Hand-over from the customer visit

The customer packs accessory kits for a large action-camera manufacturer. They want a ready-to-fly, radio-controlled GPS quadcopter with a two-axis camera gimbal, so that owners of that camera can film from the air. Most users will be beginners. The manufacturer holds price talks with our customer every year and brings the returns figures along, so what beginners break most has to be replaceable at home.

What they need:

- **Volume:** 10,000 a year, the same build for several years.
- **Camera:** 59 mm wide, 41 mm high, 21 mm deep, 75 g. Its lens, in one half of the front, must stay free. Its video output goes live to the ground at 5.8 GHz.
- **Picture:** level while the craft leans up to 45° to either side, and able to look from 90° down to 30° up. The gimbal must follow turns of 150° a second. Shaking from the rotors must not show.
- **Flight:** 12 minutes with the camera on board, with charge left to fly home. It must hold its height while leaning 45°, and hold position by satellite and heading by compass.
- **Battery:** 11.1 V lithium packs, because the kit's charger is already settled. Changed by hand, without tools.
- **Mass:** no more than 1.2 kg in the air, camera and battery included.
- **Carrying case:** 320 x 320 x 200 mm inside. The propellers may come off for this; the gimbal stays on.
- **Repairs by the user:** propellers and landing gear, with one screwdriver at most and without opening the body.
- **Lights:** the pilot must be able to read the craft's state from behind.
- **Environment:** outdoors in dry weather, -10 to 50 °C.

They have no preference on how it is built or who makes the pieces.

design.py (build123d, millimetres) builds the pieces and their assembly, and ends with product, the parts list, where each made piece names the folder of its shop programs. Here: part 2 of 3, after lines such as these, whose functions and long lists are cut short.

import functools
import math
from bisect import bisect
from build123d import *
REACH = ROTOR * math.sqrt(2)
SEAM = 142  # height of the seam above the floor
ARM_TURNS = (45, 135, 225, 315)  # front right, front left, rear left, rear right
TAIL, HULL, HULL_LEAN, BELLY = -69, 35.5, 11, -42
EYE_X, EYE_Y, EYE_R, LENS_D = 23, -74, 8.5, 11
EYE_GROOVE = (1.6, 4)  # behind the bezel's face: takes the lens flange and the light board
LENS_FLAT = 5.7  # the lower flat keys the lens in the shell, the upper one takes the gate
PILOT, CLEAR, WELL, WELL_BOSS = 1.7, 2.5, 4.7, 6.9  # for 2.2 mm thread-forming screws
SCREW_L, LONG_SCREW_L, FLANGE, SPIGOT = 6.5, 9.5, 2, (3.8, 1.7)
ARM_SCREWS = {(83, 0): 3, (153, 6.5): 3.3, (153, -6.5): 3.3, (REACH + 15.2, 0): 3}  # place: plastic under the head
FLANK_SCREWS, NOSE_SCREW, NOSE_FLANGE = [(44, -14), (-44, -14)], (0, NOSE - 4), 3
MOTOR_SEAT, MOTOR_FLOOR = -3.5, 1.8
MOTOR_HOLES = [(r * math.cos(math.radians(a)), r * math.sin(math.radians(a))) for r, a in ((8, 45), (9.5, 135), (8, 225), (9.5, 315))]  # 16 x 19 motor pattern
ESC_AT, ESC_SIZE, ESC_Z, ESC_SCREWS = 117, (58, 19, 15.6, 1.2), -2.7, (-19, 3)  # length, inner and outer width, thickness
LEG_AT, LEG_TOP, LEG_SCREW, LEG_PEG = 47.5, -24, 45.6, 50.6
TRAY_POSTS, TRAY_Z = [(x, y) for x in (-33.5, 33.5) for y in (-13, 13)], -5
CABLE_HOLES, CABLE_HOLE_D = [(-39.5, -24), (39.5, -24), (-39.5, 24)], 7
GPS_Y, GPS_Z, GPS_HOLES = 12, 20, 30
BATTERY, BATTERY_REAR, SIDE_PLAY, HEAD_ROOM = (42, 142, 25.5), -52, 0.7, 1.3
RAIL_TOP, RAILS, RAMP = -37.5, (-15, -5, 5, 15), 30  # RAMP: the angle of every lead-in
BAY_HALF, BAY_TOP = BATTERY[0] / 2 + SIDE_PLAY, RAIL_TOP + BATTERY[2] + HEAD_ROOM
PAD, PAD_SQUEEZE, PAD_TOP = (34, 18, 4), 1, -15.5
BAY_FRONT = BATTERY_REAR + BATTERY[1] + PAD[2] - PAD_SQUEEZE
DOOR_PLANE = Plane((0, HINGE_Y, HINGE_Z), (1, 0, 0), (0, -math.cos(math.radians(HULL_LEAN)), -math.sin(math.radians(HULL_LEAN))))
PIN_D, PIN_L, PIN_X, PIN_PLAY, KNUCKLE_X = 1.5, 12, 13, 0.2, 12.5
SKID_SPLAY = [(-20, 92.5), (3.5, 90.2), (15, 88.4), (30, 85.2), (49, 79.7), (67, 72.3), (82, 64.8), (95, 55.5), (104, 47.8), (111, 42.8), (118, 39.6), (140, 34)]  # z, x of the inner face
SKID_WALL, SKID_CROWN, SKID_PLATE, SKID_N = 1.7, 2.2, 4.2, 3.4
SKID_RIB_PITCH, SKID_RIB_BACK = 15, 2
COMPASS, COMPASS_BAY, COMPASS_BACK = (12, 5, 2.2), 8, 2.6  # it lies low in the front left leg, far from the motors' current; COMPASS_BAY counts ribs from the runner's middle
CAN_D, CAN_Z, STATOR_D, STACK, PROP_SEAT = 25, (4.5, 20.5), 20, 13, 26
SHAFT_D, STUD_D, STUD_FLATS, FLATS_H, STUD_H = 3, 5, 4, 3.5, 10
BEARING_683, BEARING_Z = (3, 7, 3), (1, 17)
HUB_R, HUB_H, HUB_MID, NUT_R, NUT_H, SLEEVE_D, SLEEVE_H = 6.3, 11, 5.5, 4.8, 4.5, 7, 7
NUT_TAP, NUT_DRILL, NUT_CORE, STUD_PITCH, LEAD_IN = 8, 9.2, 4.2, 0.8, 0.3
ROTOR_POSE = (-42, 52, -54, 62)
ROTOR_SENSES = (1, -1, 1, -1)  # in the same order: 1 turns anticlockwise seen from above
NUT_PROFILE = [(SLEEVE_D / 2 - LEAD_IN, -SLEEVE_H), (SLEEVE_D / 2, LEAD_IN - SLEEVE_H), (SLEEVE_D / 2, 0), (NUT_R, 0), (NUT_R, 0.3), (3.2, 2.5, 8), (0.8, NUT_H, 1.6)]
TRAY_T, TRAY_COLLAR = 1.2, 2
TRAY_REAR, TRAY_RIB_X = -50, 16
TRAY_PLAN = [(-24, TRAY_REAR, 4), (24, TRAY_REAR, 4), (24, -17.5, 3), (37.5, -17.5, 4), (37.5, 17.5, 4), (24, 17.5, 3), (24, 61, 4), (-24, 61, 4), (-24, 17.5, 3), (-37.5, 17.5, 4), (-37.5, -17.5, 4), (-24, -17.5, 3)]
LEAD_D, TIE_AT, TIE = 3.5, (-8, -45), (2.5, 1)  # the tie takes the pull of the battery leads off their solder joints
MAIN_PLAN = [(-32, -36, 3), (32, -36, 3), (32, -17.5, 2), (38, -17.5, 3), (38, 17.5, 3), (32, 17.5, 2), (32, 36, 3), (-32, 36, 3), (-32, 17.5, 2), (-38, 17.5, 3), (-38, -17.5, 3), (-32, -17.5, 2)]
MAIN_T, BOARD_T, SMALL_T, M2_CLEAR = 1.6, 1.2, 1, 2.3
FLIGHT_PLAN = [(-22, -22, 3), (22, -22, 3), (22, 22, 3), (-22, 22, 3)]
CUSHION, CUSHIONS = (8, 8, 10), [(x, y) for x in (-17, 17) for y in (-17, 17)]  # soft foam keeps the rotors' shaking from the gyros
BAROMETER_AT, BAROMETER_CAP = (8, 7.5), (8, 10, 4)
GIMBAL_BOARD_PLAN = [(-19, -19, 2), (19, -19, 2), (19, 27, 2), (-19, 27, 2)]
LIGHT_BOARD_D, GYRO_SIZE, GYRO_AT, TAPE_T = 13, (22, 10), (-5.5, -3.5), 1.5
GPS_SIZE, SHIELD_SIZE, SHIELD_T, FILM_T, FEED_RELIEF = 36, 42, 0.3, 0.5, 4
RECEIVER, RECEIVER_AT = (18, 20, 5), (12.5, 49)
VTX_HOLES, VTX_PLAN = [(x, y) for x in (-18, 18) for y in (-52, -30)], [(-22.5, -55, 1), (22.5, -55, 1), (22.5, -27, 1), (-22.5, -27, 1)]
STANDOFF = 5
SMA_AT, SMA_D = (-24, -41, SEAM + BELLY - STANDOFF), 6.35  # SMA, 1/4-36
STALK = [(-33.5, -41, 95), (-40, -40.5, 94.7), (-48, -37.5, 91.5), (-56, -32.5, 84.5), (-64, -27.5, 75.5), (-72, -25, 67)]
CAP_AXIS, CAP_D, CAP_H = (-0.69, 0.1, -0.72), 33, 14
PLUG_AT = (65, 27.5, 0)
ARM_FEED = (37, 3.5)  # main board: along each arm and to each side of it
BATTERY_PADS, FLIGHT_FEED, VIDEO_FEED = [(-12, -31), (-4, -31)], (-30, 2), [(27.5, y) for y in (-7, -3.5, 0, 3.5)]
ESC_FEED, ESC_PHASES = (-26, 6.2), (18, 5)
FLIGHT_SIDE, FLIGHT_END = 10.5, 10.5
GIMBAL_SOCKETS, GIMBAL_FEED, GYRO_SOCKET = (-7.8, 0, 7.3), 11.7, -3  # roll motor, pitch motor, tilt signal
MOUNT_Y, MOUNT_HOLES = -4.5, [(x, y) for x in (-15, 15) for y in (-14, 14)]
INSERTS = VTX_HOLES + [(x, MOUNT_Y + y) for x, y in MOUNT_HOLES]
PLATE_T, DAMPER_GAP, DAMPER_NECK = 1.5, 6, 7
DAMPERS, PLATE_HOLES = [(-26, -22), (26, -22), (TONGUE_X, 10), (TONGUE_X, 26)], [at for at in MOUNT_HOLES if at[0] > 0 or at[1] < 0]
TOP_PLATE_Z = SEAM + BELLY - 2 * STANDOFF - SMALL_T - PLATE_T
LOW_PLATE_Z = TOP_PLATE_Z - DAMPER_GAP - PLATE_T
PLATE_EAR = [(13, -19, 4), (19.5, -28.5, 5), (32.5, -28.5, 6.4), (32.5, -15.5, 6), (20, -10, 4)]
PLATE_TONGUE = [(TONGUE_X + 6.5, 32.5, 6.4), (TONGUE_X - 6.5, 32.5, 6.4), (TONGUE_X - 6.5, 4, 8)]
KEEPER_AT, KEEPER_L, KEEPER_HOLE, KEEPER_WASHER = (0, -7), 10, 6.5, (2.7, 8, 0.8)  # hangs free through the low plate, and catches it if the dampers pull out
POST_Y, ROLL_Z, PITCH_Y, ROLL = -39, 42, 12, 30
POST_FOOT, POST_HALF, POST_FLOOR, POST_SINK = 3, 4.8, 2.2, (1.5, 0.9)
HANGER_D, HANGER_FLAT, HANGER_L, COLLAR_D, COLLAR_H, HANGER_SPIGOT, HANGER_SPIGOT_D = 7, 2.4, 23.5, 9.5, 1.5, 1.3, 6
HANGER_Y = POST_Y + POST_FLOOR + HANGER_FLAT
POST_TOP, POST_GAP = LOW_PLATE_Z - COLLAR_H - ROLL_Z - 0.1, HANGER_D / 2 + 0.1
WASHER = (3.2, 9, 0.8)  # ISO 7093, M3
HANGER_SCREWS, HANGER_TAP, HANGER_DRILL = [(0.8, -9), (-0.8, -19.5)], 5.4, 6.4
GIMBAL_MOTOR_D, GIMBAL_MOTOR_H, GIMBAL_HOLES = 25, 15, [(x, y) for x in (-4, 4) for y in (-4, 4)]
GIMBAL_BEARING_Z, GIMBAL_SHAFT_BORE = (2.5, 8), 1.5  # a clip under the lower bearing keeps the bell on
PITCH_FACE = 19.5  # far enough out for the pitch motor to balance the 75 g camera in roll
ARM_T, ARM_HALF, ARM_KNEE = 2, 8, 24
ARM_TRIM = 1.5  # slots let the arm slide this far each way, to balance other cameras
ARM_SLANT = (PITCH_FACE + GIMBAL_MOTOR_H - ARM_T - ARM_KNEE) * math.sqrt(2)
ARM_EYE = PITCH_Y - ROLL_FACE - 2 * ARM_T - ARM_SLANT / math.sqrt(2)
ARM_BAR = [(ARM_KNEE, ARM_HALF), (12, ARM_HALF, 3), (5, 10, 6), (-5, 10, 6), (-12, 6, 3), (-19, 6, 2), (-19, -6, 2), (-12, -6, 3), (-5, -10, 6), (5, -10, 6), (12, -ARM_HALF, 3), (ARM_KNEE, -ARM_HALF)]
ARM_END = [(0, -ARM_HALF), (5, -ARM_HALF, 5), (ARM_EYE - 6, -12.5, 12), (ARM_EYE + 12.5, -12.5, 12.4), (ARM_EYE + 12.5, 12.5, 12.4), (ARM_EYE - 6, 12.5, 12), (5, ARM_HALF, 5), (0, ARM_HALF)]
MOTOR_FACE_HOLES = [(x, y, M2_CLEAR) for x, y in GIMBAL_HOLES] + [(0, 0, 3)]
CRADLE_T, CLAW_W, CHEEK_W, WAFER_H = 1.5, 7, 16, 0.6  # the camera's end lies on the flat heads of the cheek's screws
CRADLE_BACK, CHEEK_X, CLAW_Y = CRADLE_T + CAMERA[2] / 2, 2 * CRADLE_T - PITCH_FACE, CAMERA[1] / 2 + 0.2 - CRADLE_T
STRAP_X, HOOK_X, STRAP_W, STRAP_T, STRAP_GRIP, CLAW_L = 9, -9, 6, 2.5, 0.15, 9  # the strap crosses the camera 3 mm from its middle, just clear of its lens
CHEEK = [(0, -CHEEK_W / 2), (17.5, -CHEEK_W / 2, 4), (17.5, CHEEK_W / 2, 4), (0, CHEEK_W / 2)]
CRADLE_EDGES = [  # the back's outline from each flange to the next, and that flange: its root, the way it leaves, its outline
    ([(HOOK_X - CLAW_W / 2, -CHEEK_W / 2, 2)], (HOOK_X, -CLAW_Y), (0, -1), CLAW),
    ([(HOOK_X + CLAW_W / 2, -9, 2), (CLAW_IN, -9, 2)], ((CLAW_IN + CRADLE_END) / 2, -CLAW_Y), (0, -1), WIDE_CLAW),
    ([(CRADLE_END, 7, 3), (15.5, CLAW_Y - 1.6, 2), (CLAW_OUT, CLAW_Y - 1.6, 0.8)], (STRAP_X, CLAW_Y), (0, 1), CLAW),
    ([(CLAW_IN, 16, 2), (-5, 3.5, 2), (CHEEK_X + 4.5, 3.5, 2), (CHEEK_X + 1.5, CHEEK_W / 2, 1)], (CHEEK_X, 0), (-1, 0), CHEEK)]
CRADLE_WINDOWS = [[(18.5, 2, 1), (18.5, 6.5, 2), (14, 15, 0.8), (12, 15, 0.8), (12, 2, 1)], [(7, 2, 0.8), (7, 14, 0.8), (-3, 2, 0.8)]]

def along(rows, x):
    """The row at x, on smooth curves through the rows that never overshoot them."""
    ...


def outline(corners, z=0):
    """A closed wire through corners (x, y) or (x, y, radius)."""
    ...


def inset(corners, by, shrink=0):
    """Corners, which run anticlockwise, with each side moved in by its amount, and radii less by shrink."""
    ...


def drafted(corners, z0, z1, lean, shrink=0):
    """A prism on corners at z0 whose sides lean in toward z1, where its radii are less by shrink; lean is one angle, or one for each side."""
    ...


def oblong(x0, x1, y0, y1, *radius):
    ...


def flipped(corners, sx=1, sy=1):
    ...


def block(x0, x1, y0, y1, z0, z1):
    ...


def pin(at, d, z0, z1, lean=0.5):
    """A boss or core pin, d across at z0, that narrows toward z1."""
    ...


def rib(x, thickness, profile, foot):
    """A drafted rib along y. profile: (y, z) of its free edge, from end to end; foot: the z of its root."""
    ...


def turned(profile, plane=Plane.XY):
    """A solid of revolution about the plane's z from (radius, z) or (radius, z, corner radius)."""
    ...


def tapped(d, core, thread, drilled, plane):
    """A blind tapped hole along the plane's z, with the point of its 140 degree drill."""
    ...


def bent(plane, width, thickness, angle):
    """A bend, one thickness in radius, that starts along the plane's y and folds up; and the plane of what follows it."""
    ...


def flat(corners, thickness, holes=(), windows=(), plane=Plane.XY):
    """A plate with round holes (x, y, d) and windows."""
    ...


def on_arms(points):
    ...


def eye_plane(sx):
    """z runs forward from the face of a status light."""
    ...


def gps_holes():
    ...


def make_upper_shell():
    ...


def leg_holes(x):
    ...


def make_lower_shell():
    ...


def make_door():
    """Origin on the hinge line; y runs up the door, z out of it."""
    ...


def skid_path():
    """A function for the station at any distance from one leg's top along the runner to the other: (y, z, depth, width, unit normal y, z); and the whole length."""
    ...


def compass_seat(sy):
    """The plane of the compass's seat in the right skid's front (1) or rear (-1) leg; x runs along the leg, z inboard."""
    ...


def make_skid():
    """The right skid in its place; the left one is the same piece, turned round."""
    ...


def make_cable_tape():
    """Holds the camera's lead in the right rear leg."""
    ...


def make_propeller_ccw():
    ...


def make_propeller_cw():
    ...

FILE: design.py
def make_propeller_nut():
    """Origin on the shoulder that clamps the hub. Its knurled sleeve is pressed into the propeller, whose drag tightens it: M5, right-hand if red and left-hand if black."""
    with BuildPart() as nut:
        with BuildSketch(Plane.XZ):
            add(Face(outline([(0, -SLEEVE_H), *NUT_PROFILE, (0, NUT_H)])))
        revolve(axis=Axis.Z)
        add(tapped(STUD_D, NUT_CORE, NUT_TAP, NUT_DRILL, Plane.XY.offset(-SLEEVE_H)), mode=Mode.SUBTRACT)
    return nut.part


def make_motor_base():
    bore, outer, width = BEARING_683
    with BuildPart() as base:
        with BuildSketch():
            Circle(11.5)
            with PolarLocations(12, 4):
                Circle(4, mode=Mode.SUBTRACT)  # open for air and leads
            with Locations(*MOTOR_HOLES):
                Circle(1.5, mode=Mode.SUBTRACT)
        extrude(amount=3.8)
        add(pin((0, 0), 9, 0, BEARING_Z[1] + width, 0))  # bearing tube
        add([pin((0, 0), outer, 0, BEARING_Z[0] + width, 0), pin((0, 0), outer, BEARING_Z[1], 30, 0), pin((0, 0), 5.8, 0, 30, 0)], mode=Mode.SUBTRACT)
    return base.part


def make_motor_bearing():
    bore, outer, width = BEARING_683
    with BuildPart() as bearing:
        add(turned([(bore / 2 + 0.02, 0), (2.15, 0), (2.15, 0.3), (2.9, 0.3), (2.9, 0), (outer / 2, 0), (outer / 2, width), (2.9, width), (2.9, width - 0.3), (2.15, width - 0.3), (2.15, width), (bore / 2 + 0.02, width)]))
    return bearing.part


def wound_stator(d, bore, z0, stack, heads):
    """Twelve teeth with their coils."""
    with BuildPart() as stator:
        with BuildSketch(Plane.XY.offset(z0)):
            Circle(d / 2)
            Circle(bore / 2, mode=Mode.SUBTRACT)
            with PolarLocations(d / 2, 12, 15):
                Rectangle(d - bore - 2.4, 0.8, mode=Mode.SUBTRACT)
        extrude(amount=stack)
        with BuildSketch(Plane.YZ.offset(bore / 2 + 1.3)):
            with Locations((0, z0 + stack / 2)):
                SlotOverall(stack + 2 * heads, 2.2, rotation=90)
        coil = extrude(amount=(d - bore) / 2 - 2.1, mode=Mode.PRIVATE)
        add([coil.rotate(Axis.Z, 30 * k) for k in range(12)])
    return stator.part


def make_motor_stator():
    return wound_stator(STATOR_D, 9, 6.5, STACK, 1.8)


def make_motor_can():
    with BuildPart() as can:
        with BuildSketch(Plane.XY.offset(CAN_Z[0])):
            Circle(CAN_D / 2)
            Circle(11.6, mode=Mode.SUBTRACT)
        extrude(amount=CAN_Z[1] - CAN_Z[0])
        with BuildSketch(Plane.XY.offset(6.5)):  # fourteen magnets
            with PolarLocations(STATOR_D / 2 + 1, 14):
                Rectangle(1.4, 3.8)
        extrude(amount=STACK)
    return can.part


def make_motor_cap():
    top, inner = CAN_Z[1], BEARING_Z[1] + BEARING_683[2] + 0.05
    with BuildPart() as cap:
        add(turned([(0, inner), (2.1, inner), (2.1, 21), (4, 22), (4, 23.7), (10.2, 23.7), (11.3, 22), (11.3, top), (CAN_D / 2, top), (CAN_D / 2, 22.8), (10.9, 25.3), (3.6, 25.3), (3.6, PROP_SEAT), (0, PROP_SEAT)]))
        with BuildSketch(Plane.XY.offset(top + 0.9)):  # eight windows between the spokes
            Circle(14)
            Circle(6.3, mode=Mode.SUBTRACT)
            with PolarLocations(10, 8, 22.5):
                Rectangle(10, 2.2, mode=Mode.SUBTRACT)
        extrude(amount=6, mode=Mode.SUBTRACT)
        add(turned([(0, -0.6), (SHAFT_D / 2, -0.6), (SHAFT_D / 2, 0.3), (1.15, 0.3), (1.15, 0.95), (SHAFT_D / 2, 0.95), (SHAFT_D / 2, 22), (0, 22)]))  # shaft with its clip groove
        add(turned([(0, PROP_SEAT), (STUD_D / 2, PROP_SEAT), (STUD_D / 2, PROP_SEAT + STUD_H - 0.5), (STUD_D / 2 - 0.5, PROP_SEAT + STUD_H), (0, PROP_SEAT + STUD_H)]))
        add([block(-3, 3, sy * STUD_FLATS / 2, sy * 3, PROP_SEAT, PROP_SEAT + STUD_H) for sy in (1, -1)], mode=Mode.SUBTRACT)
    return cap.part


def make_motor_clip():
    with BuildPart() as clip:
        with BuildSketch(Plane.XY.offset(0.33)):
            Circle(2.8)
            Circle(1.15, mode=Mode.SUBTRACT)
            with Locations((2, 0)):
                Rectangle(4, 1.9, mode=Mode.SUBTRACT)
        extrude(amount=0.6)
    return clip.part


def make_lens():
    """Origin in the bezel's face; z runs into the craft."""
    r, (front, back) = LENS_D / 2, EYE_GROOVE
    rim = back - SMALL_T - 0.1
    with BuildPart() as lens:
        add(turned([(0, -1.5), (2.8, -1.5, 9), (r - 0.05, -0.4), (r, front + 0.1), (6.5, front + 0.1), (6.55, rim), (4.4, rim), (4.3, 0.6), (2.5, -0.2, 6), (0, -0.2)]))
        add([drafted(oblong(sx * LENS_FLAT, sx * 8, -4, 4), rim, front, -2) for sx in (1, -1)], mode=Mode.SUBTRACT)
    return lens.part


def make_tray():
    """Roof of the battery bay and floor of the electronics."""
    (x, y), (width, thickness), depth = TIE_AT, TIE, BAY_TOP - TRAY_Z
    windows = [oblong(-8, 8, start, start + 18, 3) for start in (-34, -9, 16)]
    windows += [oblong(x + sx * LEAD_D, x + sx * (LEAD_D + thickness + 0.5), y - width / 2 - 0.4, y + width / 2 + 0.4, 0.4) for sx in (1, -1)]  # for the tie
    with BuildPart() as tray:
        add(flat(TRAY_PLAN, TRAY_T, windows=windows))
        add([pin(at, 5, TRAY_T, TRAY_T + TRAY_COLLAR, 2) for at in TRAY_POSTS])
        ramp = [(TRAY_REAR + 1, -0.1), (TRAY_REAR + 1 - depth / math.tan(math.radians(RAMP)), depth), (58, depth)]
        add([rib(sx * TRAY_RIB_X, 1, ramp, 0) for sx in (1, -1)])  # ribs that roof the battery's bay
        add([drafted(oblong(-30, 30, y - 0.5, y + 0.5), 0, -3, 1) for y in (-12.5, 12.5)])
        add([pin(at, CLEAR, 0, 4, -0.5) for at in TRAY_POSTS], mode=Mode.SUBTRACT)
    return tray.part


def make_cable_tie():
    """Origin under the tray; the loop is drawn tight round both battery leads, and its tail cut off."""
    width, thickness = TIE
    loop = [(-LEAD_D, 0, 0.05), (LEAD_D, 0, 0.05), (LEAD_D, TRAY_T + LEAD_D, LEAD_D / 2), (-LEAD_D, TRAY_T + LEAD_D, LEAD_D / 2)]
    with BuildPart() as tie:
        with BuildSketch(Plane.XZ):
            add(Face(outline(inset(loop, -thickness, -thickness))))
            add(Face(outline(loop)), mode=Mode.SUBTRACT)
        extrude(amount=width / 2, both=True)
        add(flat(oblong(-2.5, 2.5, -2.35, 2.35, 0.6), 3.6, plane=Plane.XY.offset(TRAY_T + LEAD_D)))
    return tie.part


def foam_plan(size):
    return oblong(-size[0] / 2, size[0] / 2, -size[1] / 2, size[1] / 2, 1)


def make_battery_pad():
    """Soft foam: squeezed by a quarter it presses with 6 N, twice the pack's weight."""
    return bare_board(foam_plan(PAD), PAD[2])


def make_cushion():
    return bare_board(foam_plan(CUSHION), CUSHION[2])


def make_barometer_cap():
    """Open-cell foam, pressed down over the barometer and glued at its rim, keeps draught and light from it."""
    return bare_board(foam_plan(BAROMETER_CAP), BAROMETER_CAP[2])


def bare_board(corners, thickness, holes=()):
    with BuildPart() as board:
        add(flat(corners, thickness, holes))
    return board.part


def make_main_board():
    leads = [(*at, 3) for at in BATTERY_PADS] + [(*at, 1.75) for at in on_arms([ARM_FEED, (ARM_FEED[0], -ARM_FEED[1])])]
    return bare_board(MAIN_PLAN, MAIN_T, [(*at, CLEAR) for at in TRAY_POSTS] + leads)


def make_flight_board():
    return bare_board(FLIGHT_PLAN, BOARD_T)


def esc_plan():
    length, inner, outer, _ = ESC_SIZE
    return [(-length / 2, -inner / 2, 1), (length / 2, -outer / 2, 1), (length / 2, outer / 2, 1), (-length / 2, inner / 2, 1)]


def make_speed_controller():
    return bare_board(esc_plan(), ESC_SIZE[3], [(s, 0, CLEAR) for s in ESC_SCREWS])


def make_gimbal_board():
    return bare_board(GIMBAL_BOARD_PLAN, SMALL_T, [(*at, M2_CLEAR) for at in MOUNT_HOLES])


def gyro_plan():
    return oblong(-GYRO_SIZE[0] / 2, GYRO_SIZE[0] / 2, -GYRO_SIZE[1] / 2, GYRO_SIZE[1] / 2, 1)


def make_gyro_board():
    return bare_board(gyro_plan(), SMALL_T)


def make_gyro_tape():
    return bare_board(gyro_plan(), TAPE_T)


def make_light_board():
    with BuildPart() as board:
        with BuildSketch():
            Circle(LIGHT_BOARD_D / 2)
        extrude(amount=SMALL_T)
    return board.part


def shield_plan(bore=CLEAR):
    """The hole in the middle clears the patch antenna's feed pin."""
    return oblong(-SHIELD_SIZE / 2, SHIELD_SIZE / 2, -SHIELD_SIZE / 2, SHIELD_SIZE / 2, 4), [(x, y - GPS_Y, bore) for x, y in gps_holes()] + [(0, 0, FEED_RELIEF)]


def film_plan():
    return shield_plan(3.2)


def make_gps_shield():
    corners, holes = shield_plan()
    return bare_board(corners, SHIELD_T, holes)


def make_gps_film():
    """Keeps the shield off the module's underside."""
    corners, holes = film_plan()
    return bare_board(corners, FILM_T, holes)


def make_gps():
    with BuildPart() as gps:
        add(flat(oblong(-GPS_SIZE / 2, GPS_SIZE / 2, -GPS_SIZE / 2, GPS_SIZE / 2, 2), SMALL_T, shield_plan()[1][:-1]))
        add(flat(oblong(-10, 10, -10, 10, 2), 4, plane=Plane.XY.offset(SMALL_T)))  # ceramic patch
        add(block(-4, 4, -17.5, -13.5, SMALL_T, 3.9))  # socket
    return gps.part


def make_compass():
    with BuildPart() as compass:
        Box(*COMPASS, align=(Align.CENTER, Align.CENTER, Align.MIN))
        fillet(compass.edges().filter_by(Axis.X), 0.6)
    return compass.part


def make_receiver():
    with BuildPart() as receiver:
        Box(*RECEIVER, align=(Align.CENTER, Align.CENTER, Align.MIN))
        fillet(receiver.edges().filter_by(Axis.Y), 1.5)
    return receiver.part


def make_battery():
    with BuildPart() as battery:
        Box(*BATTERY, align=(Align.CENTER, Align.MIN, Align.MIN))
        fillet(battery.edges().filter_by(Axis.Y), 4)
        fillet(battery.faces().filter_by(Axis.Y).edges(), 1.5)
    return battery.part


def xt60(start, end):
    """An XT60 housing, 15.8 x 8.1, lying along x."""
    return Solid.extrude(Plane.YZ.offset(start) * Face(outline([(0, 0), (-8.1, 0), (-8.1, 13.3), (-5.6, 15.8), (-2.5, 15.8), (0, 13.3)])), (end - start, 0, 0))


def make_battery_plug():
    with BuildPart() as plug:
        add([xt60(-8, 0), block(0, 7, -7, -1.1, 1.1, 13)])
    return plug.part


def make_power_plug():
    with BuildPart() as plug:
        add(xt60(0, 14))
        add(block(0, 7, -6.98, -1.12, 1.1, 13), mode=Mode.SUBTRACT)  # grips the battery's plug
    return plug.part


def make_transmitter():
    with BuildPart() as transmitter:
        add(flat(VTX_PLAN, MAIN_T, [(*at, M2_CLEAR) for at in VTX_HOLES]))
        add([block(-13, 6, -50, -31, MAIN_T, 4.4), block(7, 11, -54, -51.5, MAIN_T, 3.4), block(16, 22, -46, -36, MAIN_T, 4.8)])  # radio can, capacitor, socket
    return transmitter.part


def make_antenna_socket():
    """SMA jack; z runs out of the transmitter."""
    with BuildPart() as socket:
        add([block(-3.2, 3.2, -3.2, 3.2, -1.5, 0), block(-3.2, 3.2, 0, 1.2, -5, -1.5), pin((0, 0), SMA_D, 0, 6, 0)])
    return socket.part


def make_antenna_plug():
    with BuildPart() as plug:
        with BuildSketch(Plane.XY.offset(1.5)):
            RegularPolygon(4, 6, major_radius=False)
        extrude(amount=8)
        add(pin((0, 0), SMA_D, 0, 6, 0), mode=Mode.SUBTRACT)
    return plug.part


def make_antenna():
    """In its place: the stalk is bent by hand."""
    with BuildPart() as antenna:
        with BuildLine() as stalk:
            Spline(*STALK, tangents=((-1, 0, 0), CAP_AXIS))
        with BuildSketch(Plane(STALK[0], z_dir=(-1, 0, 0))):
            Circle(2.1)
        sweep(path=stalk.line)
        add(turned([(0, 0), (2.8, 0), (2.8, 3.5), (2.1, 4.5), (0, 4.5)], Plane(STALK[0], z_dir=(-1, 0, 0))))  # shrink sleeve
        add(flat(oblong(-4.5, 4.5, -11.5, 0, 0.5), 0.4, plane=Plane(stalk.line @ 0.42, way := stalk.line % 0.42, way.cross(Vector(0, 0, 1)))))  # type label
        add(turned([(0, -2.5), (3, -2.5), (4, -0.5), (CAP_D / 2, 0.5, 1.2), (CAP_D / 2 - 3, CAP_H, 2.5), (0, CAP_H)], Plane(STALK[-1], z_dir=CAP_AXIS)))
    return antenna.part


def make_camera_plug():
    with BuildPart() as plug:
        Box(13, 8, 4.5, align=(Align.CENTER, Align.CENTER, Align.MIN))
        fillet(plug.edges().filter_by(Axis.X), 1.2)
        add(block(-8.5, -6.5, -2.5, 2.5, 0.5, 4))
    return plug.part


def make_insert():
    with BuildPart() as insert:
        add(turned([(1, 0), (1.5, 0), (1.5, -3), (1, -3)]))
    return insert.part


def make_standoff():
    """M2 x 5 + 3, male-female."""
    with BuildPart() as standoff:
        with BuildSketch():
            RegularPolygon(2, 6, major_radius=False, rotation=30)
        extrude(amount=STANDOFF)
        add(pin((0, 0), 2, 0, -3, 0))
        add(pin((0, 0), 2, STANDOFF, STANDOFF - 3.5, 0), mode=Mode.SUBTRACT)
    return standoff.part


def make_pillar():
    """M2 x 10, female-female."""
    with BuildPart() as pillar:
        with BuildSketch():
            RegularPolygon(2, 6, major_radius=False, rotation=30)
            Circle(1, mode=Mode.SUBTRACT)
        extrude(amount=KEEPER_L)
    return pillar.part


def screw(d, length, head, high, point=0):
    """Pan head with a cross recess."""
    tip = [(d * 0.1, -length), (d / 2, point - length)] if point else [(d * 0.38, -length), (d / 2, d * 0.12 - length)]
    with BuildPart() as part:
        add(turned([(0, -length), *tip, (d / 2, 0), (head / 2, 0), (head / 2, high, high * 0.6), (0, high)]))
        add([drafted(oblong(-a, a, -b, b), high, high * 0.45, [0, 25, 0, 25] if a > b else [25, 0, 25, 0]) for a, b in ((d / 2, d / 8), (d / 8, d / 2))], mode=Mode.SUBTRACT)
    return part.part


def make_wafer_screw():
    """M2 x 4 with a flat, thin head."""
    with BuildPart() as part:
        add(turned([(0, -4), (0.75, -4), (1, -3.75), (1, 0), (2, 0), (2, WAFER_H, 0.2), (0, WAFER_H)]))
        add([drafted(oblong(-a, a, -b, b), WAFER_H, -0.3, [0, 30, 0, 30] if a > b else [30, 0, 30, 0]) for a, b in ((1, 0.25), (0.25, 1))], mode=Mode.SUBTRACT)
    return part.part


def make_door_pin():
    """Its middle third has three grooves whose ridges bite into the door's knuckle; its plain outer end turns in the shell"""
    with BuildPart() as part:
        Cylinder(PIN_D / 2, PIN_L, align=(Align.CENTER, Align.CENTER, Align.MIN))
        chamfer(part.edges().filter_by(GeomType.CIRCLE), 0.15)
    return part.part


def top_plate_plan():
    corners = PLATE_EAR + [(20, 18, 4), (PLATE_TONGUE[0][0], 22, 4)] + PLATE_TONGUE + flipped(PLATE_EAR, -1, 1)
    return corners, [(*at, DAMPER_NECK) for at in DAMPERS] + [(*at, M2_CLEAR) for at in [*PLATE_HOLES, KEEPER_AT]]


def low_plate_plan():
    ear, y = PLATE_EAR[2:], HANGER_Y - MOUNT_Y
    corners = ear + [(PLATE_TONGUE[0][0], 4, 8)] + PLATE_TONGUE + flipped(ear, -1, 1) + [(-13, -28.5, 10), (0, y - 8.2, 9), (13, -28.5, 10)]
    r, flat_at = HANGER_SPIGOT_D / 2 + 0.1, y - HANGER_FLAT - 0.1
    keyed = [(-r, flat_at, 0.6), (r, flat_at, 0.6), (r, y + r, r - 0.05), (-r, y + r, r - 0.05)]  # takes the hanger's flat
    return corners, [(*at, DAMPER_NECK) for at in DAMPERS] + [(*KEEPER_AT, KEEPER_HOLE)], [keyed]


def make_top_plate():
    corners, holes = top_plate_plan()
    with BuildPart() as plate:
        add(flat(corners, PLATE_T, holes))
    return plate.part


def make_low_plate():
    corners, holes, windows = low_plate_plan()
    with BuildPart() as plate:
        add(flat(corners, PLATE_T, holes, windows))
    return plate.part


def damper_profiles():
    """Outside and bore of a damping ball, from its middle up."""
    seat, neck = DAMPER_GAP / 2, DAMPER_NECK / 2
    top = seat + PLATE_T + 1.3
    return [(6.2, seat, 2.4), (neck, seat), (neck, seat + PLATE_T), (5.2, seat + PLATE_T), (5.2, top, 0.9)], [(2.2, top), (2.2, 2), (3.2, 1, 1)]


def make_damper():
    """Silicone of 30 Shore A."""
    half = sum(damper_profiles(), [])
    with BuildPart() as ball:
        add(turned(half + flipped(half, 1, -1)))
    return ball.part


def make_hanger():
    """Origin under the low plate."""
    r, spigot, c = HANGER_D / 2, HANGER_SPIGOT_D / 2, LEAD_IN
    with BuildPart() as hanger:
        add(turned([(0, -HANGER_L), (r - c, -HANGER_L), (r, c - HANGER_L), (r, -COLLAR_H), (COLLAR_D / 2, -COLLAR_H), (COLLAR_D / 2, 0), (spigot, 0), (spigot, HANGER_SPIGOT - c), (spigot - c, HANGER_SPIGOT), (0, HANGER_SPIGOT)]))
        add([block(-5, 5, -5, -HANGER_FLAT, *span) for span in ((0, 5), (-COLLAR_H, -30))], mode=Mode.SUBTRACT)
        add(tapped(3, 2.5, HANGER_TAP, HANGER_DRILL, Plane((0, 0, HANGER_SPIGOT), z_dir=(0, 0, -1))), mode=Mode.SUBTRACT)
        add([Solid.make_cylinder(1, 10, Plane((x, -5, z), z_dir=(0, 1, 0))) for x, z in HANGER_SCREWS], mode=Mode.SUBTRACT)
    return hanger.part


def washer(bore, d, thickness):
    with BuildPart() as part:
        Cylinder(d / 2, thickness, align=(Align.CENTER, Align.CENTER, Align.MIN))
        Hole(bore / 2)
    return part.part


def post_holes():
    """Place and depth of each counterbore."""
    return [(at, POST_SINK[0]) for at in GIMBAL_HOLES] + [((x, LOW_PLATE_Z + z - ROLL_Z), POST_SINK[1]) for x, z in HANGER_SCREWS]

def post_channel():
    """Takes the hanger's flat."""
    return drafted(oblong(-POST_GAP, POST_GAP, GIMBAL_MOTOR_D / 2 + 1.2, POST_TOP + 1), -POST_FOOT, -POST_FLOOR, 2)


def make_post():
    """Origin on the roll axis in the rear face; y is up, z aft."""
    top, r = POST_TOP, GIMBAL_MOTOR_D / 2
    side = [(r, -r, r - 0.1), (r, 5.5, r - 0.1), (POST_HALF, 14.5, 6), (POST_HALF, top)]
    with BuildPart() as post:
        with BuildSketch(Plane.XY.offset(-POST_FOOT)):
            add(Face(outline(side + flipped(side, -1, 1))))
        extrude(amount=POST_FOOT)
        fillet([e for e in post.edges().group_by(Axis.Z)[-1] if e.center().Y < top - 0.1], 1.3)
        add([drafted(oblong(sx * POST_GAP, sx * POST_HALF, r + 1.2, top), -POST_FOOT, -7.6, 1) for sx in (1, -1)])  # cheeks beside the hanger
        add([drafted(oblong(sx * 3.1, sx * 4.1, r - 1.5, top - 0.5), -0.4, 0.5, 5) for sx in (1, -1)] + [pin((0, 0), 2, -0.1, 0.4, 20)])  # edge ribs and the pip on the axis
        add([drafted(oblong(sx * 1.6, sx * (r + 1), -0.35, 0.35), 0.1, -0.3, 15) for sx in (1, -1)], mode=Mode.SUBTRACT)  # line across the foot
        add(post_channel(), mode=Mode.SUBTRACT)
        add(pin((0, 0), 6.8, -POST_FOOT, -POST_FOOT - 0.7, 5))  # pilot in the motor's bore
        add([pin(at, 4.4, -sink, 1, -1) for at, sink in post_holes()] + [pin(at, M2_CLEAR, -POST_FOOT, 0, -0.5) for at, _ in post_holes()], mode=Mode.SUBTRACT)
    return post.part


def make_gimbal_base():
    lower, upper = GIMBAL_BEARING_Z[0] + BEARING_683[2], GIMBAL_BEARING_Z[1]  # the bearings' shoulders
    with BuildPart() as base:
        add(turned([(3.5, 0), (GIMBAL_MOTOR_D / 2 - 0.4, 0), (GIMBAL_MOTOR_D / 2, 0.4), (GIMBAL_MOTOR_D / 2, 4), (4.3, 4), (4.3, 11), (3.5, 11), (3.5, upper), (2.9, upper), (2.9, lower), (3.5, lower)]))
        add([pin(at, 2, 0, 4, 0) for at in GIMBAL_HOLES], mode=Mode.SUBTRACT)
    return base.part


def make_gimbal_stator():
    return wound_stator(STATOR_D, 8.6, 5.4, 5, 1)


def make_gimbal_bell():
    r, h, bore, seat = GIMBAL_MOTOR_D / 2, GIMBAL_MOTOR_H, GIMBAL_SHAFT_BORE / 2, GIMBAL_BEARING_Z[0]
    groove = [(SHAFT_D / 2, seat - 0.7), (1.15, seat - 0.7), (1.15, seat - 0.05), (SHAFT_D / 2, seat - 0.05)]  # for the clip
    with BuildPart() as bell:
        add(turned([(bore, 1), (SHAFT_D / 2, 1), *groove, (SHAFT_D / 2, 11.05), (2.1, 11.05), (2.1, 11.7), (11.6, 11.7), (11.6, 4.4), (r, 4.4), (r, 10), (r - 0.3, 10.3), (r, 10.6), (r, h - 0.8), (r - 0.8, h), (bore, h)]))
        with BuildSketch(Plane.XY.offset(5.4)):  # fourteen magnets
            with PolarLocations(STATOR_D / 2 + 1, 14):
                Rectangle(1.4, 3.8)
        extrude(amount=5)
        add([pin(at, 2, h, 11.5, 0) for at in GIMBAL_HOLES], mode=Mode.SUBTRACT)
    return bell.part


def trim_slots():
    r = M2_CLEAR / 2
    return [oblong(x - ARM_TRIM - r, x + ARM_TRIM + r, y - r, y + r, r - 0.05) for x, y in GIMBAL_HOLES]


def make_roll_arm():
    """Origin on the roll motor's bell; x runs to the pitch motor, z forward."""
    first, slant = bent(Plane((ARM_KNEE, 0, 0), (1, 0, 0), (0, 0, 1)), 2 * ARM_HALF, ARM_T, 45)
    second, end = bent(Plane(slant.from_local_coords((ARM_SLANT, 0, 0)), slant.x_dir, slant.z_dir), 2 * ARM_HALF, ARM_T, 45)
    with BuildPart() as arm:
        add(flat(ARM_BAR, ARM_T, MOTOR_FACE_HOLES[-1:], trim_slots()))
        add([first, flat(oblong(0, ARM_SLANT, -ARM_HALF, ARM_HALF), ARM_T, plane=slant), second])
        add(flat(ARM_END, ARM_T, [(ARM_EYE + x, y, d) for x, y, d in MOTOR_FACE_HOLES], plane=end))
    return arm.part


def cheek_holes():
    return [(CRADLE_BACK - 2 * CRADLE_T + x, y, d) for x, y, d in MOTOR_FACE_HOLES]


def make_cradle():
    """Seen from the front: z runs forward from the back of the frame, and the pitch axis lies along x."""
    back, flanges = [], []
    for corners, root, way, shape in CRADLE_EDGES:
        plane = Plane((*root, 0), (*way, 0), (0, 0, 1))
        back += corners + [tuple(plane.from_local_coords((0, y, 0)))[:2] for _, y in (shape[0], shape[-1])]
        bend, beyond = bent(plane, 2 * shape[-1][1], CRADLE_T, 90)
        flanges += [bend, flat(shape, CRADLE_T, cheek_holes() if shape is CHEEK else (), plane=beyond)]
    with BuildPart() as cradle:
        add(flat(back, CRADLE_T, windows=CRADLE_WINDOWS))
        add(flanges)
    return cradle.part


def strap_loop(grown=0):
    """Round the cradle's back and two claws: x runs up the cradle, y forward from its back."""
    half, tip = CLAW_Y + 2 * CRADLE_T - STRAP_GRIP, 2 * CRADLE_T + CLAW_L
    return inset([(-half, 0, 2 * CRADLE_T), (half, 0, 2 * CRADLE_T), (half, tip, 0.4), (-half, tip, 0.4)], -grown, -grown)


def make_strap():
    """A band of 60 Shore A. The camera stands proud of the claws and stretches it by 15%, so that it presses with 14 N."""
    with BuildPart() as strap:
        with BuildSketch():
            add(Face(outline(strap_loop(STRAP_T))))
            add(Face(outline(strap_loop())), mode=Mode.SUBTRACT)
        extrude(amount=STRAP_W / 2, both=True)
    return strap.part


if __name__ == "__main__":
    seam, belly, flip = Pos(0, 0, SEAM), SEAM + BELLY, Rot(180, 0, 0)
    arms = [seam * Rot(0, 0, turn) for turn in ARM_TURNS]
    pods = [arm * Pos(REACH, 0, MOTOR_SEAT) for arm in arms]
    rotors = [Pos(pod.position) * Rot(0, 0, pose) for pod, pose in zip(pods, ROTOR_POSE)]
    escs = [arm * Pos(ESC_AT, 0, ESC_Z) for arm in arms]
    eyes = [seam * eye_plane(sx).location for sx in (1, -1)]
    door = seam * DOOR_PLANE.location
    main_z = SEAM + TRAY_Z + TRAY_T + TRAY_COLLAR
    flight_z = main_z + MAIN_T + CUSHION[2]
    gps_z = SEAM + GPS_Z - SMALL_T
    shield_z = gps_z - FILM_T - SHIELD_T
    compass = Rot(0, 0, 180) * compass_seat(-1).location
    keeper = Pos(KEEPER_AT[0], MOUNT_Y + KEEPER_AT[1], TOP_PLATE_Z)
    plugs = Pos(-3, BATTERY_REAR, SEAM + RAIL_TOP + 1.3)  # the mated plugs hang on their leads between pack and door
    sma = Plane(SMA_AT, (0, -1, 0), (-1, 0, 0)).location
    mount = [(x, MOUNT_Y + y) for x, y in PLATE_HOLES]
    post = Pos(0, POST_Y, ROLL_Z) * Rot(90, 0, 0)
    rolled = Pos(0, 0, ROLL_Z) * Rot(0, ROLL, 0)
    roll_base = Pos(0, POST_Y + POST_FOOT, ROLL_Z) * Rot(-90, 0, 0)
    roll_bell = rolled * Pos(0, POST_Y + POST_FOOT, 0) * Rot(-90, 0, 0)
    roll_arm = roll_bell * Pos(0, 0, GIMBAL_MOTOR_H)
    pitch_motor = rolled * Pos(PITCH_FACE + GIMBAL_MOTOR_H, PITCH_Y, 0) * Rot(0, -90, 0)
    cradle = rolled * Plane((0, PITCH_Y - CRADLE_BACK, 0), (-1, 0, 0), (0, 1, 0)).location
    gyro = cradle * Pos(*GYRO_AT, 0) * flip

    skid, lens, light, door_pin, receiver = make_skid(), make_lens(), make_light_board(), make_door_pin(), make_receiver()
    base, stator, bearing, can, cap, clip = make_motor_base(), make_motor_stator(), make_motor_bearing(), make_motor_can(), make_motor_cap(), make_motor_clip()
    ccw, cw, nut, esc = make_propeller_ccw(), make_propeller_cw(), make_propeller_nut(), make_speed_controller()
    insert, standoff, cushion, damper = make_insert(), make_standoff(), make_cushion(), make_damper()
    gimbal_base, gimbal_stator, gimbal_bell = make_gimbal_base(), make_gimbal_stator(), make_gimbal_bell()
    tapping, tapping_long, tapping_big = screw(2.2, SCREW_L, 4.2, 1.8, 1.8), screw(2.2, LONG_SCREW_L, 4.2, 1.8, 1.8), screw(2.9, 13, 5.5, 2.4, 2.3)
    m2x4, m2x5, m3x5, wafer = screw(2, 4, 4, 1.6), screw(2, 5, 4, 1.6), screw(3, 5, 5.6, 2.4), make_wafer_screw()
    *inner_screws, (tip_screw, tip_flange) = ARM_SCREWS.items()

    assembly = Compound(children=[
        seam * make_lower_shell(),  # Lower shell-1
        seam * make_upper_shell(),  # Upper shell-1
        *[arm * Pos(*at, -flange) * flip * tapping_long for arm in arms for at, flange in inner_screws],  # Shell screw
        *[seam * Pos(*at, -FLANGE) * flip * tapping_long for at in FLANK_SCREWS],  # Shell screw
        *[arm * Pos(*tip_screw, -tip_flange) * flip * tapping for arm in arms],  # Tip screw
        seam * Pos(*NOSE_SCREW, -NOSE_FLANGE) * flip * tapping,  # Tip screw-5
        door * make_door(),  # Battery door-1
        *[door * Pos(sx * PIN_X, 0, 0) * Rot(0, sx * 90, 0) * door_pin for sx in (1, -1)],  # Door pin
        *[eye * lens for eye in eyes],  # Status lens
        *[eye * Pos(0, 0, EYE_GROOVE[1] - 0.1) * flip * light for eye in eyes],  # Light board
        *[Rot(0, 0, turn) * skid for turn in (0, 180)],  # Skid
        *[Pos(*at, SEAM + LEG_TOP - SKID_PLATE) * flip * tapping_big for at in leg_holes(LEG_SCREW)],  # Skid screw
        compass * make_compass(),  # Compass-1
        *[pod * base for pod in pods],  # Motor base
        *[pod * stator for pod in pods],  # Motor stator
        *[pod * Pos(0, 0, z) * bearing for pod in pods for z in BEARING_Z],  # Motor bearing
        *[rotor * can for rotor in rotors],  # Motor can
        *[rotor * cap for rotor in rotors],  # Motor cap
        *[rotor * clip for rotor in rotors],  # Motor clip
        *[pod * Pos(*at, -MOTOR_FLOOR) * flip * m3x5 for pod in pods for at in MOTOR_HOLES],  # Motor screw
        *[rotor * Pos(0, 0, PROP_SEAT) * ccw for rotor in rotors[0::2]],  # Propeller CCW
        *[rotor * Pos(0, 0, PROP_SEAT) * cw for rotor in rotors[1::2]],  # Propeller CW
        *[rotor * Pos(0, 0, PROP_SEAT + HUB_H) * nut for rotor in rotors[0::2]],  # Red nut
        *[rotor * Pos(0, 0, PROP_SEAT + HUB_H) * nut for rotor in rotors[1::2]],  # Black nut
        *[place * esc for place in escs],  # Speed controller
        *[place * Pos(s, 0, ESC_SIZE[3]) * tapping for place in escs for s in ESC_SCREWS],  # Board screw
        seam * Pos(0, 0, TRAY_Z) * make_tray(),  # Tray-1
        Pos(0, 0, main_z) * make_main_board(),  # Main board-1
        *[Pos(*at, main_z + MAIN_T) * tapping_long for at in TRAY_POSTS],  # Tray screw
        seam * Pos(*TIE_AT, TRAY_Z) * make_cable_tie(),  # Cable tie-1
        *[Pos(*at, main_z + MAIN_T) * cushion for at in CUSHIONS],  # Cushion
        Pos(0, 0, flight_z) * make_flight_board(),  # Flight board-1
        Pos(*BAROMETER_AT, flight_z + BOARD_T) * make_barometer_cap(),  # Barometer cap-1
        *[seam * Pos(sx * RECEIVER_AT[0], RECEIVER_AT[1], TRAY_Z + TRAY_T) * receiver for sx in (1, -1)],  # Receiver
        Pos(0, GPS_Y, gps_z) * make_gps(),  # GPS module-1
        Pos(0, GPS_Y, gps_z - FILM_T) * make_gps_film(),  # GPS film-1
        Pos(0, GPS_Y, shield_z) * make_gps_shield(),  # GPS shield-1
        *[Pos(*at, shield_z) * flip * tapping for at in gps_holes()],  # Board screw
        seam * Pos(0, BAY_FRONT, PAD_TOP) * Rot(89.5, 0, 0) * Pos(0, -PAD[1] / 2, 0) * make_battery_pad(),  # Battery pad-1
        seam * Pos(0, BATTERY_REAR, RAIL_TOP) * make_battery(),  # Battery-1
        plugs * make_battery_plug(),  # Battery plug-1
        plugs * make_power_plug(),  # Power plug-1
        *[Pos(*at, belly) * flip * insert for at in INSERTS],  # Insert
        *[Pos(*at, belly) * flip * standoff for at in INSERTS],  # Standoff
        Pos(0, 0, belly - STANDOFF - MAIN_T) * make_transmitter(),  # Video transmitter-1
        *[Pos(*at, belly - STANDOFF - MAIN_T) * flip * m2x4 for at in VTX_HOLES],  # Mount screw
        sma * make_antenna_socket(),  # Antenna socket-1
        sma * make_antenna_plug(),  # Antenna plug-1
        Location() * make_antenna(),  # Antenna-1
        Location() * make_cable_tape(),  # Cable tape-1
        Pos(PLUG_AT) * make_camera_plug(),  # Camera plug-1
        Pos(0, MOUNT_Y, belly - STANDOFF - SMALL_T) * make_gimbal_board(),  # Gimbal board-1
        *[Pos(x, MOUNT_Y + y, belly - STANDOFF - SMALL_T) * flip * m2x4 for x, y in MOUNT_HOLES if (x, y) not in PLATE_HOLES],  # Mount screw
        *[Pos(*at, belly - STANDOFF - SMALL_T) * flip * standoff for at in mount],  # Standoff
        Pos(0, MOUNT_Y, TOP_PLATE_Z) * make_top_plate(),  # Top plate-1
        *[Pos(*at, TOP_PLATE_Z) * flip * m2x4 for at in mount],  # Mount screw
        *[Pos(x, MOUNT_Y + y, TOP_PLATE_Z - DAMPER_GAP / 2) * damper for x, y in DAMPERS],  # Damper
        Pos(0, MOUNT_Y, LOW_PLATE_Z) * make_low_plate(),  # Low plate-1
        keeper * flip * make_pillar(),  # Pillar-1
        keeper * Pos(0, 0, -KEEPER_L) * flip * washer(*KEEPER_WASHER),  # Pillar washer-1
        *[keeper * place * m2x4 for place in (Pos(0, 0, PLATE_T), Pos(0, 0, -KEEPER_L - KEEPER_WASHER[2]) * flip)],  # Pillar screw
        Pos(0, HANGER_Y, LOW_PLATE_Z) * make_hanger(),  # Hanger-1
        Pos(0, HANGER_Y, LOW_PLATE_Z + PLATE_T) * washer(*WASHER),  # Hanger washer-1
        Pos(0, HANGER_Y, LOW_PLATE_Z + PLATE_T + WASHER[2]) * m3x5,  # Hanger screw-1
        post * make_post(),  # Gimbal post-1
        *[post * Pos(*at, -sink) * m2x5 for at, sink in post_holes()],  # Gimbal screw
        *[place * gimbal_base for place in (roll_base, pitch_motor)],  # Gimbal motor base
        *[place * gimbal_stator for place in (roll_base, pitch_motor)],  # Gimbal motor stator
        *[place * Pos(0, 0, z) * bearing for place in (roll_base, pitch_motor) for z in GIMBAL_BEARING_Z],  # Gimbal motor bearing
        *[place * gimbal_bell for place in (roll_bell, pitch_motor)],  # Gimbal motor bell
        *[place * Pos(0, 0, GIMBAL_BEARING_Z[0] - BEARING_Z[0]) * clip for place in (roll_bell, pitch_motor)],  # Gimbal motor clip
        roll_arm * make_roll_arm(),  # Roll arm-1
        *[roll_arm * Pos(*at, ARM_T) * m2x5 for at in GIMBAL_HOLES],  # Gimbal screw
        *[pitch_motor * Pos(*at, -ARM_T) * flip * m2x5 for at in GIMBAL_HOLES],  # Gimbal screw
        cradle * make_cradle(),  # Cradle-1
        *[pitch_motor * Pos(*at, GIMBAL_MOTOR_H + CRADLE_T) * wafer for at in GIMBAL_HOLES],  # Cradle screw
        cradle * Plane.YZ.offset(STRAP_X).location * make_strap(),  # Strap-1
        gyro * make_gyro_tape(),  # Gyro tape-1
        gyro * Pos(0, 0, TAPE_T) * make_gyro_board(),  # Gyro board-1
    ])

    white, black = "white plastic", "black plastic"
    flight_motor = "brushless outrunner motor 2013, 1100 KV, 11.1 V 15 A, M5 shaft with two flats, two right-hand and two left-hand"
    gimbal_motor = "brushless gimbal motor 2005, 260 KV, 14 ohm, hollow shaft"
    pack, video, aerial = "lithium polymer battery 3S 11.1 V 5.4 Ah with XT60 plug and balance lead", "5.8 GHz video transmitter 200 mW, 12 V, SMA", "5.8 GHz mushroom antenna, SMA"
    thread = lambda male, d, pitch, start, end: {"male": male, "d": d, "pitch": pitch, "from": start, "to": end}
    made = lambda folder, material, finish, **more: {"folder": folder, "material": material, "finish": finish, **more}
    bought = lambda name, material, finish, grams, **more: {"bought": name, "material": material, "finish": finish, "grams": grams, **more}
    nut_thread = [thread(False, STUD_D, STUD_PITCH, [0, 0, -SLEEVE_H], [0, 0, NUT_TAP - SLEEVE_H])]
    pieces = {
        "Lower shell": made("lower_shell", "ASA", white),
        "Upper shell": made("upper_shell", "ASA", white),
        "Battery door": made("door", "ASA", white),
        "Tray": made("tray", "ABS", "dark grey plastic"),
        "Status lens": made("lens", "PC", "#7fb5a8 plastic"),
        "Skid": made("skid", "ASA", white),
        "Propeller CCW": made("propeller_ccw", "PA6-GF30", black),
        "Propeller CW": made("propeller_cw", "PA6-GF30", black),
        "Red nut": made("nut_right_hand", "aluminium 6061-T6", "#c8102e anodised", threads=nut_thread),
        "Black nut": made("nut_left_hand", "aluminium 6061-T6", "black anodised", threads=nut_thread),  # left-hand, as are the two shafts that take it
        "Top plate": made("top_plate", "aluminium 5052-H32", "#c8102e anodised"),
        "Low plate": made("low_plate", "aluminium 5052-H32", "#c8102e anodised"),
        "Damper": made("damper", "silicone", "black rubber"),
        "Hanger": made("hanger", "aluminium 6061-T6", "aluminium"),
        "Gimbal post": made("post", "PA6-GF30", black),
        "Roll arm": made("roll_arm", "aluminium 5052-H32", "black anodised"),
        "Cradle": made("cradle", "aluminium 5052-H32", "black anodised"),
        "Strap": made("strap", "silicone", "black rubber"),
        "Gyro tape": made("gyro_tape", "foam", "black foam"),
        "Battery pad": made("battery_pad", "foam", "black foam"),
        "Cushion": made("cushion", "foam", "black foam"),
        "Barometer cap": made("barometer_cap", "foam", "black foam"),
        "GPS shield": made("gps_shield", "copper", "copper"),
        "GPS film": made("gps_film", "PET", black),
        **{name: made(name.lower().replace(" ", "_"), "FR4", "green plastic") for name in ("Main board", "Flight board", "Speed controller", "Gimbal board", "Light board")},
        "Gyro board": made("gyro_board", "FR4", black),
        "Motor base": bought(flight_motor, "aluminium", "aluminium", 4.5, threads=[thread(False, 3, 0.5, [*at, 0], [*at, 3.8]) for at in MOTOR_HOLES]),
        "Motor stator": bought(flight_motor, "copper on silicon steel", "copper", 22),
        "Motor bearing": bought(flight_motor, "steel", "steel", 0.5),
        "Motor can": bought(flight_motor, "steel", "#9a9ca3 anodised", 15),
        "Motor cap": bought(flight_motor, "aluminium and steel", "aluminium", 4.5, threads=[thread(True, STUD_D, STUD_PITCH, [0, 0, PROP_SEAT + FLATS_H], [0, 0, PROP_SEAT + STUD_H])]),
        "Motor clip": bought(flight_motor, "spring steel", "blackened steel", 0.1),
        "Gimbal motor base": bought(gimbal_motor, "aluminium", "black anodised", 5, threads=[thread(False, 2, 0.4, [*at, 0], [*at, 4]) for at in GIMBAL_HOLES]),
        "Gimbal motor stator": bought(gimbal_motor, "copper on silicon steel", "copper", 9.5),
        "Gimbal motor bearing": bought(gimbal_motor, "steel", "steel", 0.5),
        "Gimbal motor bell": bought(gimbal_motor, "aluminium and steel", "black anodised", 11, threads=[thread(False, 2, 0.4, [*at, GIMBAL_MOTOR_H], [*at, 11.7]) for at in GIMBAL_HOLES]),
        "Gimbal motor clip": bought(gimbal_motor, "spring steel", "blackened steel", 0.1),
        "Battery": bought(pack, "lithium polymer", "#274b8f plastic", 310),
        "Battery plug": bought(pack, "nylon", "yellow plastic", 4),
        "Power plug": bought("XT60 plug, male, 60 A", "nylon", "yellow plastic", 4),
        "GPS module": bought("GPS receiver with patch antenna, 5 V", "FR4", "#b9a27a plastic", 11),
        "Compass": bought("three-axis compass module, I2C, 3.3 V, in shrink sleeve on its lead", "FR4", white, 0.4),
        "Cable tie": bought("nylon cable tie, 2.5 wide, drawn tight and cut off", "nylon", black, 0.2),
        "Receiver": bought("2.4 GHz satellite receiver, 7 channels, 3.3 V", "FR4", black, 3),
        "Video transmitter": bought(video, "FR4", "#24484a plastic", 8),
        "Antenna socket": bought(video, "brass", "gold", 1.5, threads=[thread(True, SMA_D, 0.706, [0, 0, 0], [0, 0, 6])]),
        "Antenna plug": bought(aerial, "brass", "gold", 2.5, threads=[thread(False, SMA_D, 0.706, [0, 0, 1.5], [0, 0, 6])]),
        "Antenna": bought(aerial, "ABS", white, 7),
        "Camera plug": bought("mini-USB video plug for the camera, on its lead", "PVC", black, 1.5),
        "Cable tape": bought("clear adhesive tape, 12 mm", "PVC", "#e9e2d2 plastic", 0.1),
        "Standoff": bought("male-female hexagon standoff M2 x 5 + 3, 4 across flats, nickel-plated brass", "brass", "nickel", 0.58, threads=[thread(True, 2, 0.4, [0, 0, 0], [0, 0, -3]), thread(False, 2, 0.4, [0, 0, STANDOFF], [0, 0, 1.5])]),
        "Pillar": bought("hexagon standoff M2 x 10, female-female, 4 across flats, brass", "brass", "brass", 0.9, threads=[thread(False, 2, 0.4, [0, 0, 0], [0, 0, KEEPER_L])]),
        "Insert": {"bought": "INSERT M2x3"},
        "Door pin": bought(f"centre-grooved pin ISO 8742 {PIN_D} x {PIN_L}, stainless steel A1", "stainless steel", "stainless steel", 0.17),
        "Hanger washer": bought("large or penny washer ISO7093 M3, 9 x 0.8, blackened steel", "mild steel", "blackened steel", 0.35),
        "Pillar washer": bought("large washer DIN 9021 M2.5, 8 x 0.8, zinc steel", "mild steel", "zinc steel", 0.28),
        "Shell screw": {"bought": "TAPPING 2.2x9.5"},
        "Tip screw": {"bought": "TAPPING 2.2x6.5"},
        "Board screw": {"bought": "TAPPING 2.2x6.5"},
        "Tray screw": {"bought": "TAPPING 2.2x9.5"},
        "Skid screw": {"bought": "TAPPING 2.9x13"},
        "Motor screw": {"bought": "ISO7045 M3x5"},  # with a nylon locking patch, as have all the machine screws below
        "Hanger screw": {"bought": "ISO7045 M3x5", "finish": "blackened steel"},
        "Pillar screw": {"bought": "ISO7045 M2x4"},
        "Mount screw": {"bought": "ISO7045 M2x4"},
        "Cradle screw": bought("wafer-head machine screw M2 x 4, head 4 x 0.6, cross recess, blackened steel", "steel", "blackened steel", 0.14, threads=[thread(True, 2, 0.4, [0, 0, 0], [0, 0, -4])]),
        "Gimbal screw": {"bought": "ISO7045 M2x5", "finish": "blackened steel"},
    }
    copies = lambda name, *numbers: [f"{name}-{k}" for k in numbers]
    run = lambda name, first, last: copies(name, *range(first, last + 1))
    point = lambda place, *at: tuple((place * Pos(*at)).position)
    rotor_names = ("front right rotor", "front left rotor", "rear left rotor", "rear right rotor")
    propellers, nuts = ("Propeller CCW-1", "Propeller CW-1", "Propeller CCW-2", "Propeller CW-2"), ("Red nut-1", "Black nut-1", "Red nut-2", "Black nut-2")
    pitch_axis = tuple(Vector(1, 0, 0).rotate(Axis.Y, ROLL))

    def cable(d, colour, *points):
        """Points lie on the frame unless they name a body."""
        named = [p if isinstance(p[0], str) else ("frame", p) for p in points]
        spots = [Vector(p) for _, p in named]
        steps = [(b - a).normalized() for a, b in zip(spots, spots[1:])]
        ways = [steps[0], *((a + b).normalized() for a, b in zip(steps, steps[1:])), steps[-1]]
        return {"d": d, "finish": f"{colour} rubber", "through": [[body, list(p), list(way)] for (body, _), p, way in zip(named, spots, ways)]}

    # Battery rail, 11.1 V, 40 A at full throttle and 60 A peak: pack, XT60 plug (the only hard stop), 2.5 mm2 silicone leads tied to the tray, main board.
    #   From there 15 A by 18 AWG PTFE leads to each speed controller, and three phase wires with 2 mm bullet plugs to its motor
    #   (phases A, B, C to red, yellow, black on the anticlockwise rotors, and to black, yellow, red on the clockwise ones);
    #   through a 3 A fuse and a 6 A Pico-Lock plug 1.8 A at most to the gimbal board (both motors), and through a 1 A fuse 0.3 A to the video transmitter.
    #   The pack has no cut-out and the motors no fuse, which would drop the craft; the flight board measures the pack, warns by lights and beeper, and lands before it is flat.
    # 5 V, 1 A, from the main board's step-down converter: flight board, GPS, both status lights (four LEDs of 10 mA, steady or flashing) and the beeper.
    # 3.3 V, 0.3 A, from the flight board: processor, gyros, barometer, compass and both receivers.
    # The flight board sends a throttle signal to each speed controller, which stops when it is lost, and the tilt signal to the gimbal.
    # The gimbal board drives the roll and pitch motors by three wires each and reads the gyro board on the cradle.
    # Signal, light, GPS, compass, gyro and gimbal motor leads have two to six cores, and each kind a plug that fits no other kind's socket; each is drawn as one or two plain cables
    on_main, on_flight, on_gimbal, on_tray = main_z + MAIN_T, flight_z + BOARD_T + 1.5, belly - STANDOFF + 1.5, SEAM + TRAY_Z + TRAY_T
    gimbal_socket = lambda k: (GIMBAL_BOARD_PLAN[1][0], MOUNT_Y + GIMBAL_SOCKETS[k], on_gimbal)
    gimbal_feed = lambda pin: (GIMBAL_FEED + pin, MOUNT_Y + GIMBAL_BOARD_PLAN[2][1], on_gimbal - 0.5)
    tied = lambda side: [(TIE_AT[0] + side * LEAD_D / 2, TIE_AT[1] + y, on_tray + LEAD_D / 2) for y in (-2, 0, 2.5)]
    cables = [
        cable(LEAD_D, "red", (9, -53.8, 127), (6.5, -54, 135), (-8, -54, 135), (-18, -55.5, 130), (-19, -56, 121), (-11, -56, 117.4)),  # the pack's leads
        cable(LEAD_D, "black", (13, -53.8, 127), (9, -57.5, 135.5), (-8, -58, 137.5), (-21, -57, 134), (-24.5, -57.5, 121), (-19, -56, 112.5), (-11, -56, 110)),
        cable(2.2, "white", (-9, -53.1, 128.5), (-11, -57, 129), (-14, -58.5, 126), (-14.8, -54.4, 124.4)), cable(4.6, "white", (-14.8, -54.4, 124.4), (-9, -54.4, 124.4)),  # its balance lead and plug
        cable(LEAD_D, "red", (11, -56, 117.4), (17.5, -57, 119.5), (19.5, -59, 127), (15, -61.5, 137), (6, -62, 143), (-5, -60, 143.5), (-9.7, -53, 141), *tied(-1), (-10.5, -37.5, 143.8), (*BATTERY_PADS[0], on_main + 1.8)),
        cable(LEAD_D, "black", (11, -56, 110), (19, -56, 112.5), (24.5, -57, 121), (24, -54.5, 132), (16.5, -53.5, 141), (7, -55.5, 144.5), (-2, -55, 143.5), (-5.8, -51.5, 140.8), *tied(1), (-5.5, -37.5, 143.8), (*BATTERY_PADS[1], on_main + 1.8))]
    for arm, turn, sense in zip(arms, ARM_TURNS, ROTOR_SENSES):
        sx, sy, esc_top = math.copysign(1, math.cos(math.radians(turn))), math.copysign(1, math.sin(math.radians(turn))), ESC_Z + ESC_SIZE[3]
        for side, colour in ((1, "red"), (-1, "black")):
            cables.append(cable(1.8, colour, *(point(arm, s, side * w, z) for s, w, z in ((*ARM_FEED, on_main - SEAM + 0.9), (50, 1, 1.4), (68, 2, 2), (82, 5.8, 1.2), (ESC_AT + ESC_FEED[0], ESC_FEED[1], esc_top + 0.9)))))
        for side, colour in ((1, "red"), (0, "yellow"), (-1, "black")):
            lane = sense * side  # on the clockwise rotors red and black change plugs, and cross over and under yellow
            lead = [point(arm, s, lane * w, z) for s, w, z in ((ESC_AT + ESC_PHASES[0], ESC_PHASES[1], esc_top + 1.4), (142, 3.8, 1.6))]
            lead += [point(arm, 148, (side + lane) * 1.3, 1.2 + (side - lane) * 0.9), *(point(arm, s, side * w, z) for s, w, z in ((154, 1.6, 0.4), (160, 1.6, -1), (166.2, 1.5, -1.4)))]
            cables += [cable(2.7, colour, *lead[:2]), cable(1.4, colour, *lead[1:])]  # the thick part is the bullet plug
        signal = [point(arm, s, -sx * sy * w, z) for s, w, z in ((58, 3, 6), (74, 4, 5), (83, 4.2, 3.6), (88, 2, 1.2), (ESC_AT + ESC_FEED[0], 0, esc_top + 0.6))]
        cables.append(cable(1.2, "white", (sx * 22, sy * FLIGHT_SIDE, on_flight), (sx * 28, sy * 14, on_flight - 0.5), (sx * 33, sy * 25, 151), *signal))
    for sx in (1, -1):
        hole_x, hole_y = sx * CABLE_HOLES[1][0], CABLE_HOLES[1][1]
        sleeve = [(52, -22, 118), (61, -22, 114)] if sx > 0 else [(-56.5, -22, 116), (-59.5, -22, 107)]
        cables += [
            cable(1.4, "red", (sx * FLIGHT_END, -22, on_flight), (sx * 12, -34, 154), (sx * 22, -50, 147), (sx * EYE_X, -60, SEAM + 0.5), (sx * EYE_X, EYE_Y + EYE_GROOVE[1] + 4, SEAM)),
            cable(1.4, "grey", (sx * FLIGHT_END, 22, on_flight), (sx * 11, 29, 153), (sx * 12, 37, 147), (sx * RECEIVER_AT[0], 44, on_tray + RECEIVER[2] + 0.5)),
            cable(1.1, "black", (sx * 21.5, 44, 141), (sx * 29, 38, 146.5), (sx * 35, 18, 146.5), (sx * 37, -8, 146.5), (sx * 39, -21, 142), (hole_x + sx * 1.5, hole_y + 1.5, 132), (hole_x + sx * 2, hole_y + 1.5, 125), (sx * 47, -22, 120.5), sleeve[0]),
            cable(4.6, "black", *sleeve)]  # receiver aerials
    framed, skid_length = skid_path()
    down_the_leg = [(-along(SKID_SPLAY, z)[0] - 1, y, z) for y, z, *_ in (framed(s) for s in range(22, int(skid_length / 2 - (COMPASS_BAY + 1) * SKID_RIB_PITCH), 12))]
    cables += [
        *[cable(1.4, colour, (k, -22, on_flight), (k - 3, -30, 155), (k - 5, -39, 156), (1, k - 45, 156.5), (7 - k, -39, 157.5), (4 - k, -28, 160.5), (-k, -17, gps_z + 2.4), (-k, GPS_Y - 17.5, gps_z + 2.4))
          for k, colour in ((-0.8, "red"), (0.8, "grey"))],  # GPS, with a loop that lets the lid lift
        cable(1, "black", (-7, GPS_Y - 19, shield_z - 0.5), (-7, -12, shield_z - 0.4), (-5, -14, gps_z + 1.5), (-3, -10, gps_z + 2.4), (-2.5, GPS_Y - 17.5, gps_z + 2.4)),  # earths the shield at the GPS plug
        cable(1.2, "white", (0, 22, on_flight), (-3, 30, 156), (-14, 34, 155), (-30, 31, 147.5), (-38.5, 25, 141), (*CABLE_HOLES[2], 133), (*CABLE_HOLES[2], 125), (-39, 34, 116), (-41.5, 46, 109), *down_the_leg, point(compass, COMPASS[0] / 2, 0, 1.3)),
        cable(1.6, "red", (*FLIGHT_FEED, on_main + 4), (FLIGHT_FEED[0] + 0.5, 1.5, 150), (-27, 0.5, on_flight - 0.7), (-22, 0, on_flight))]
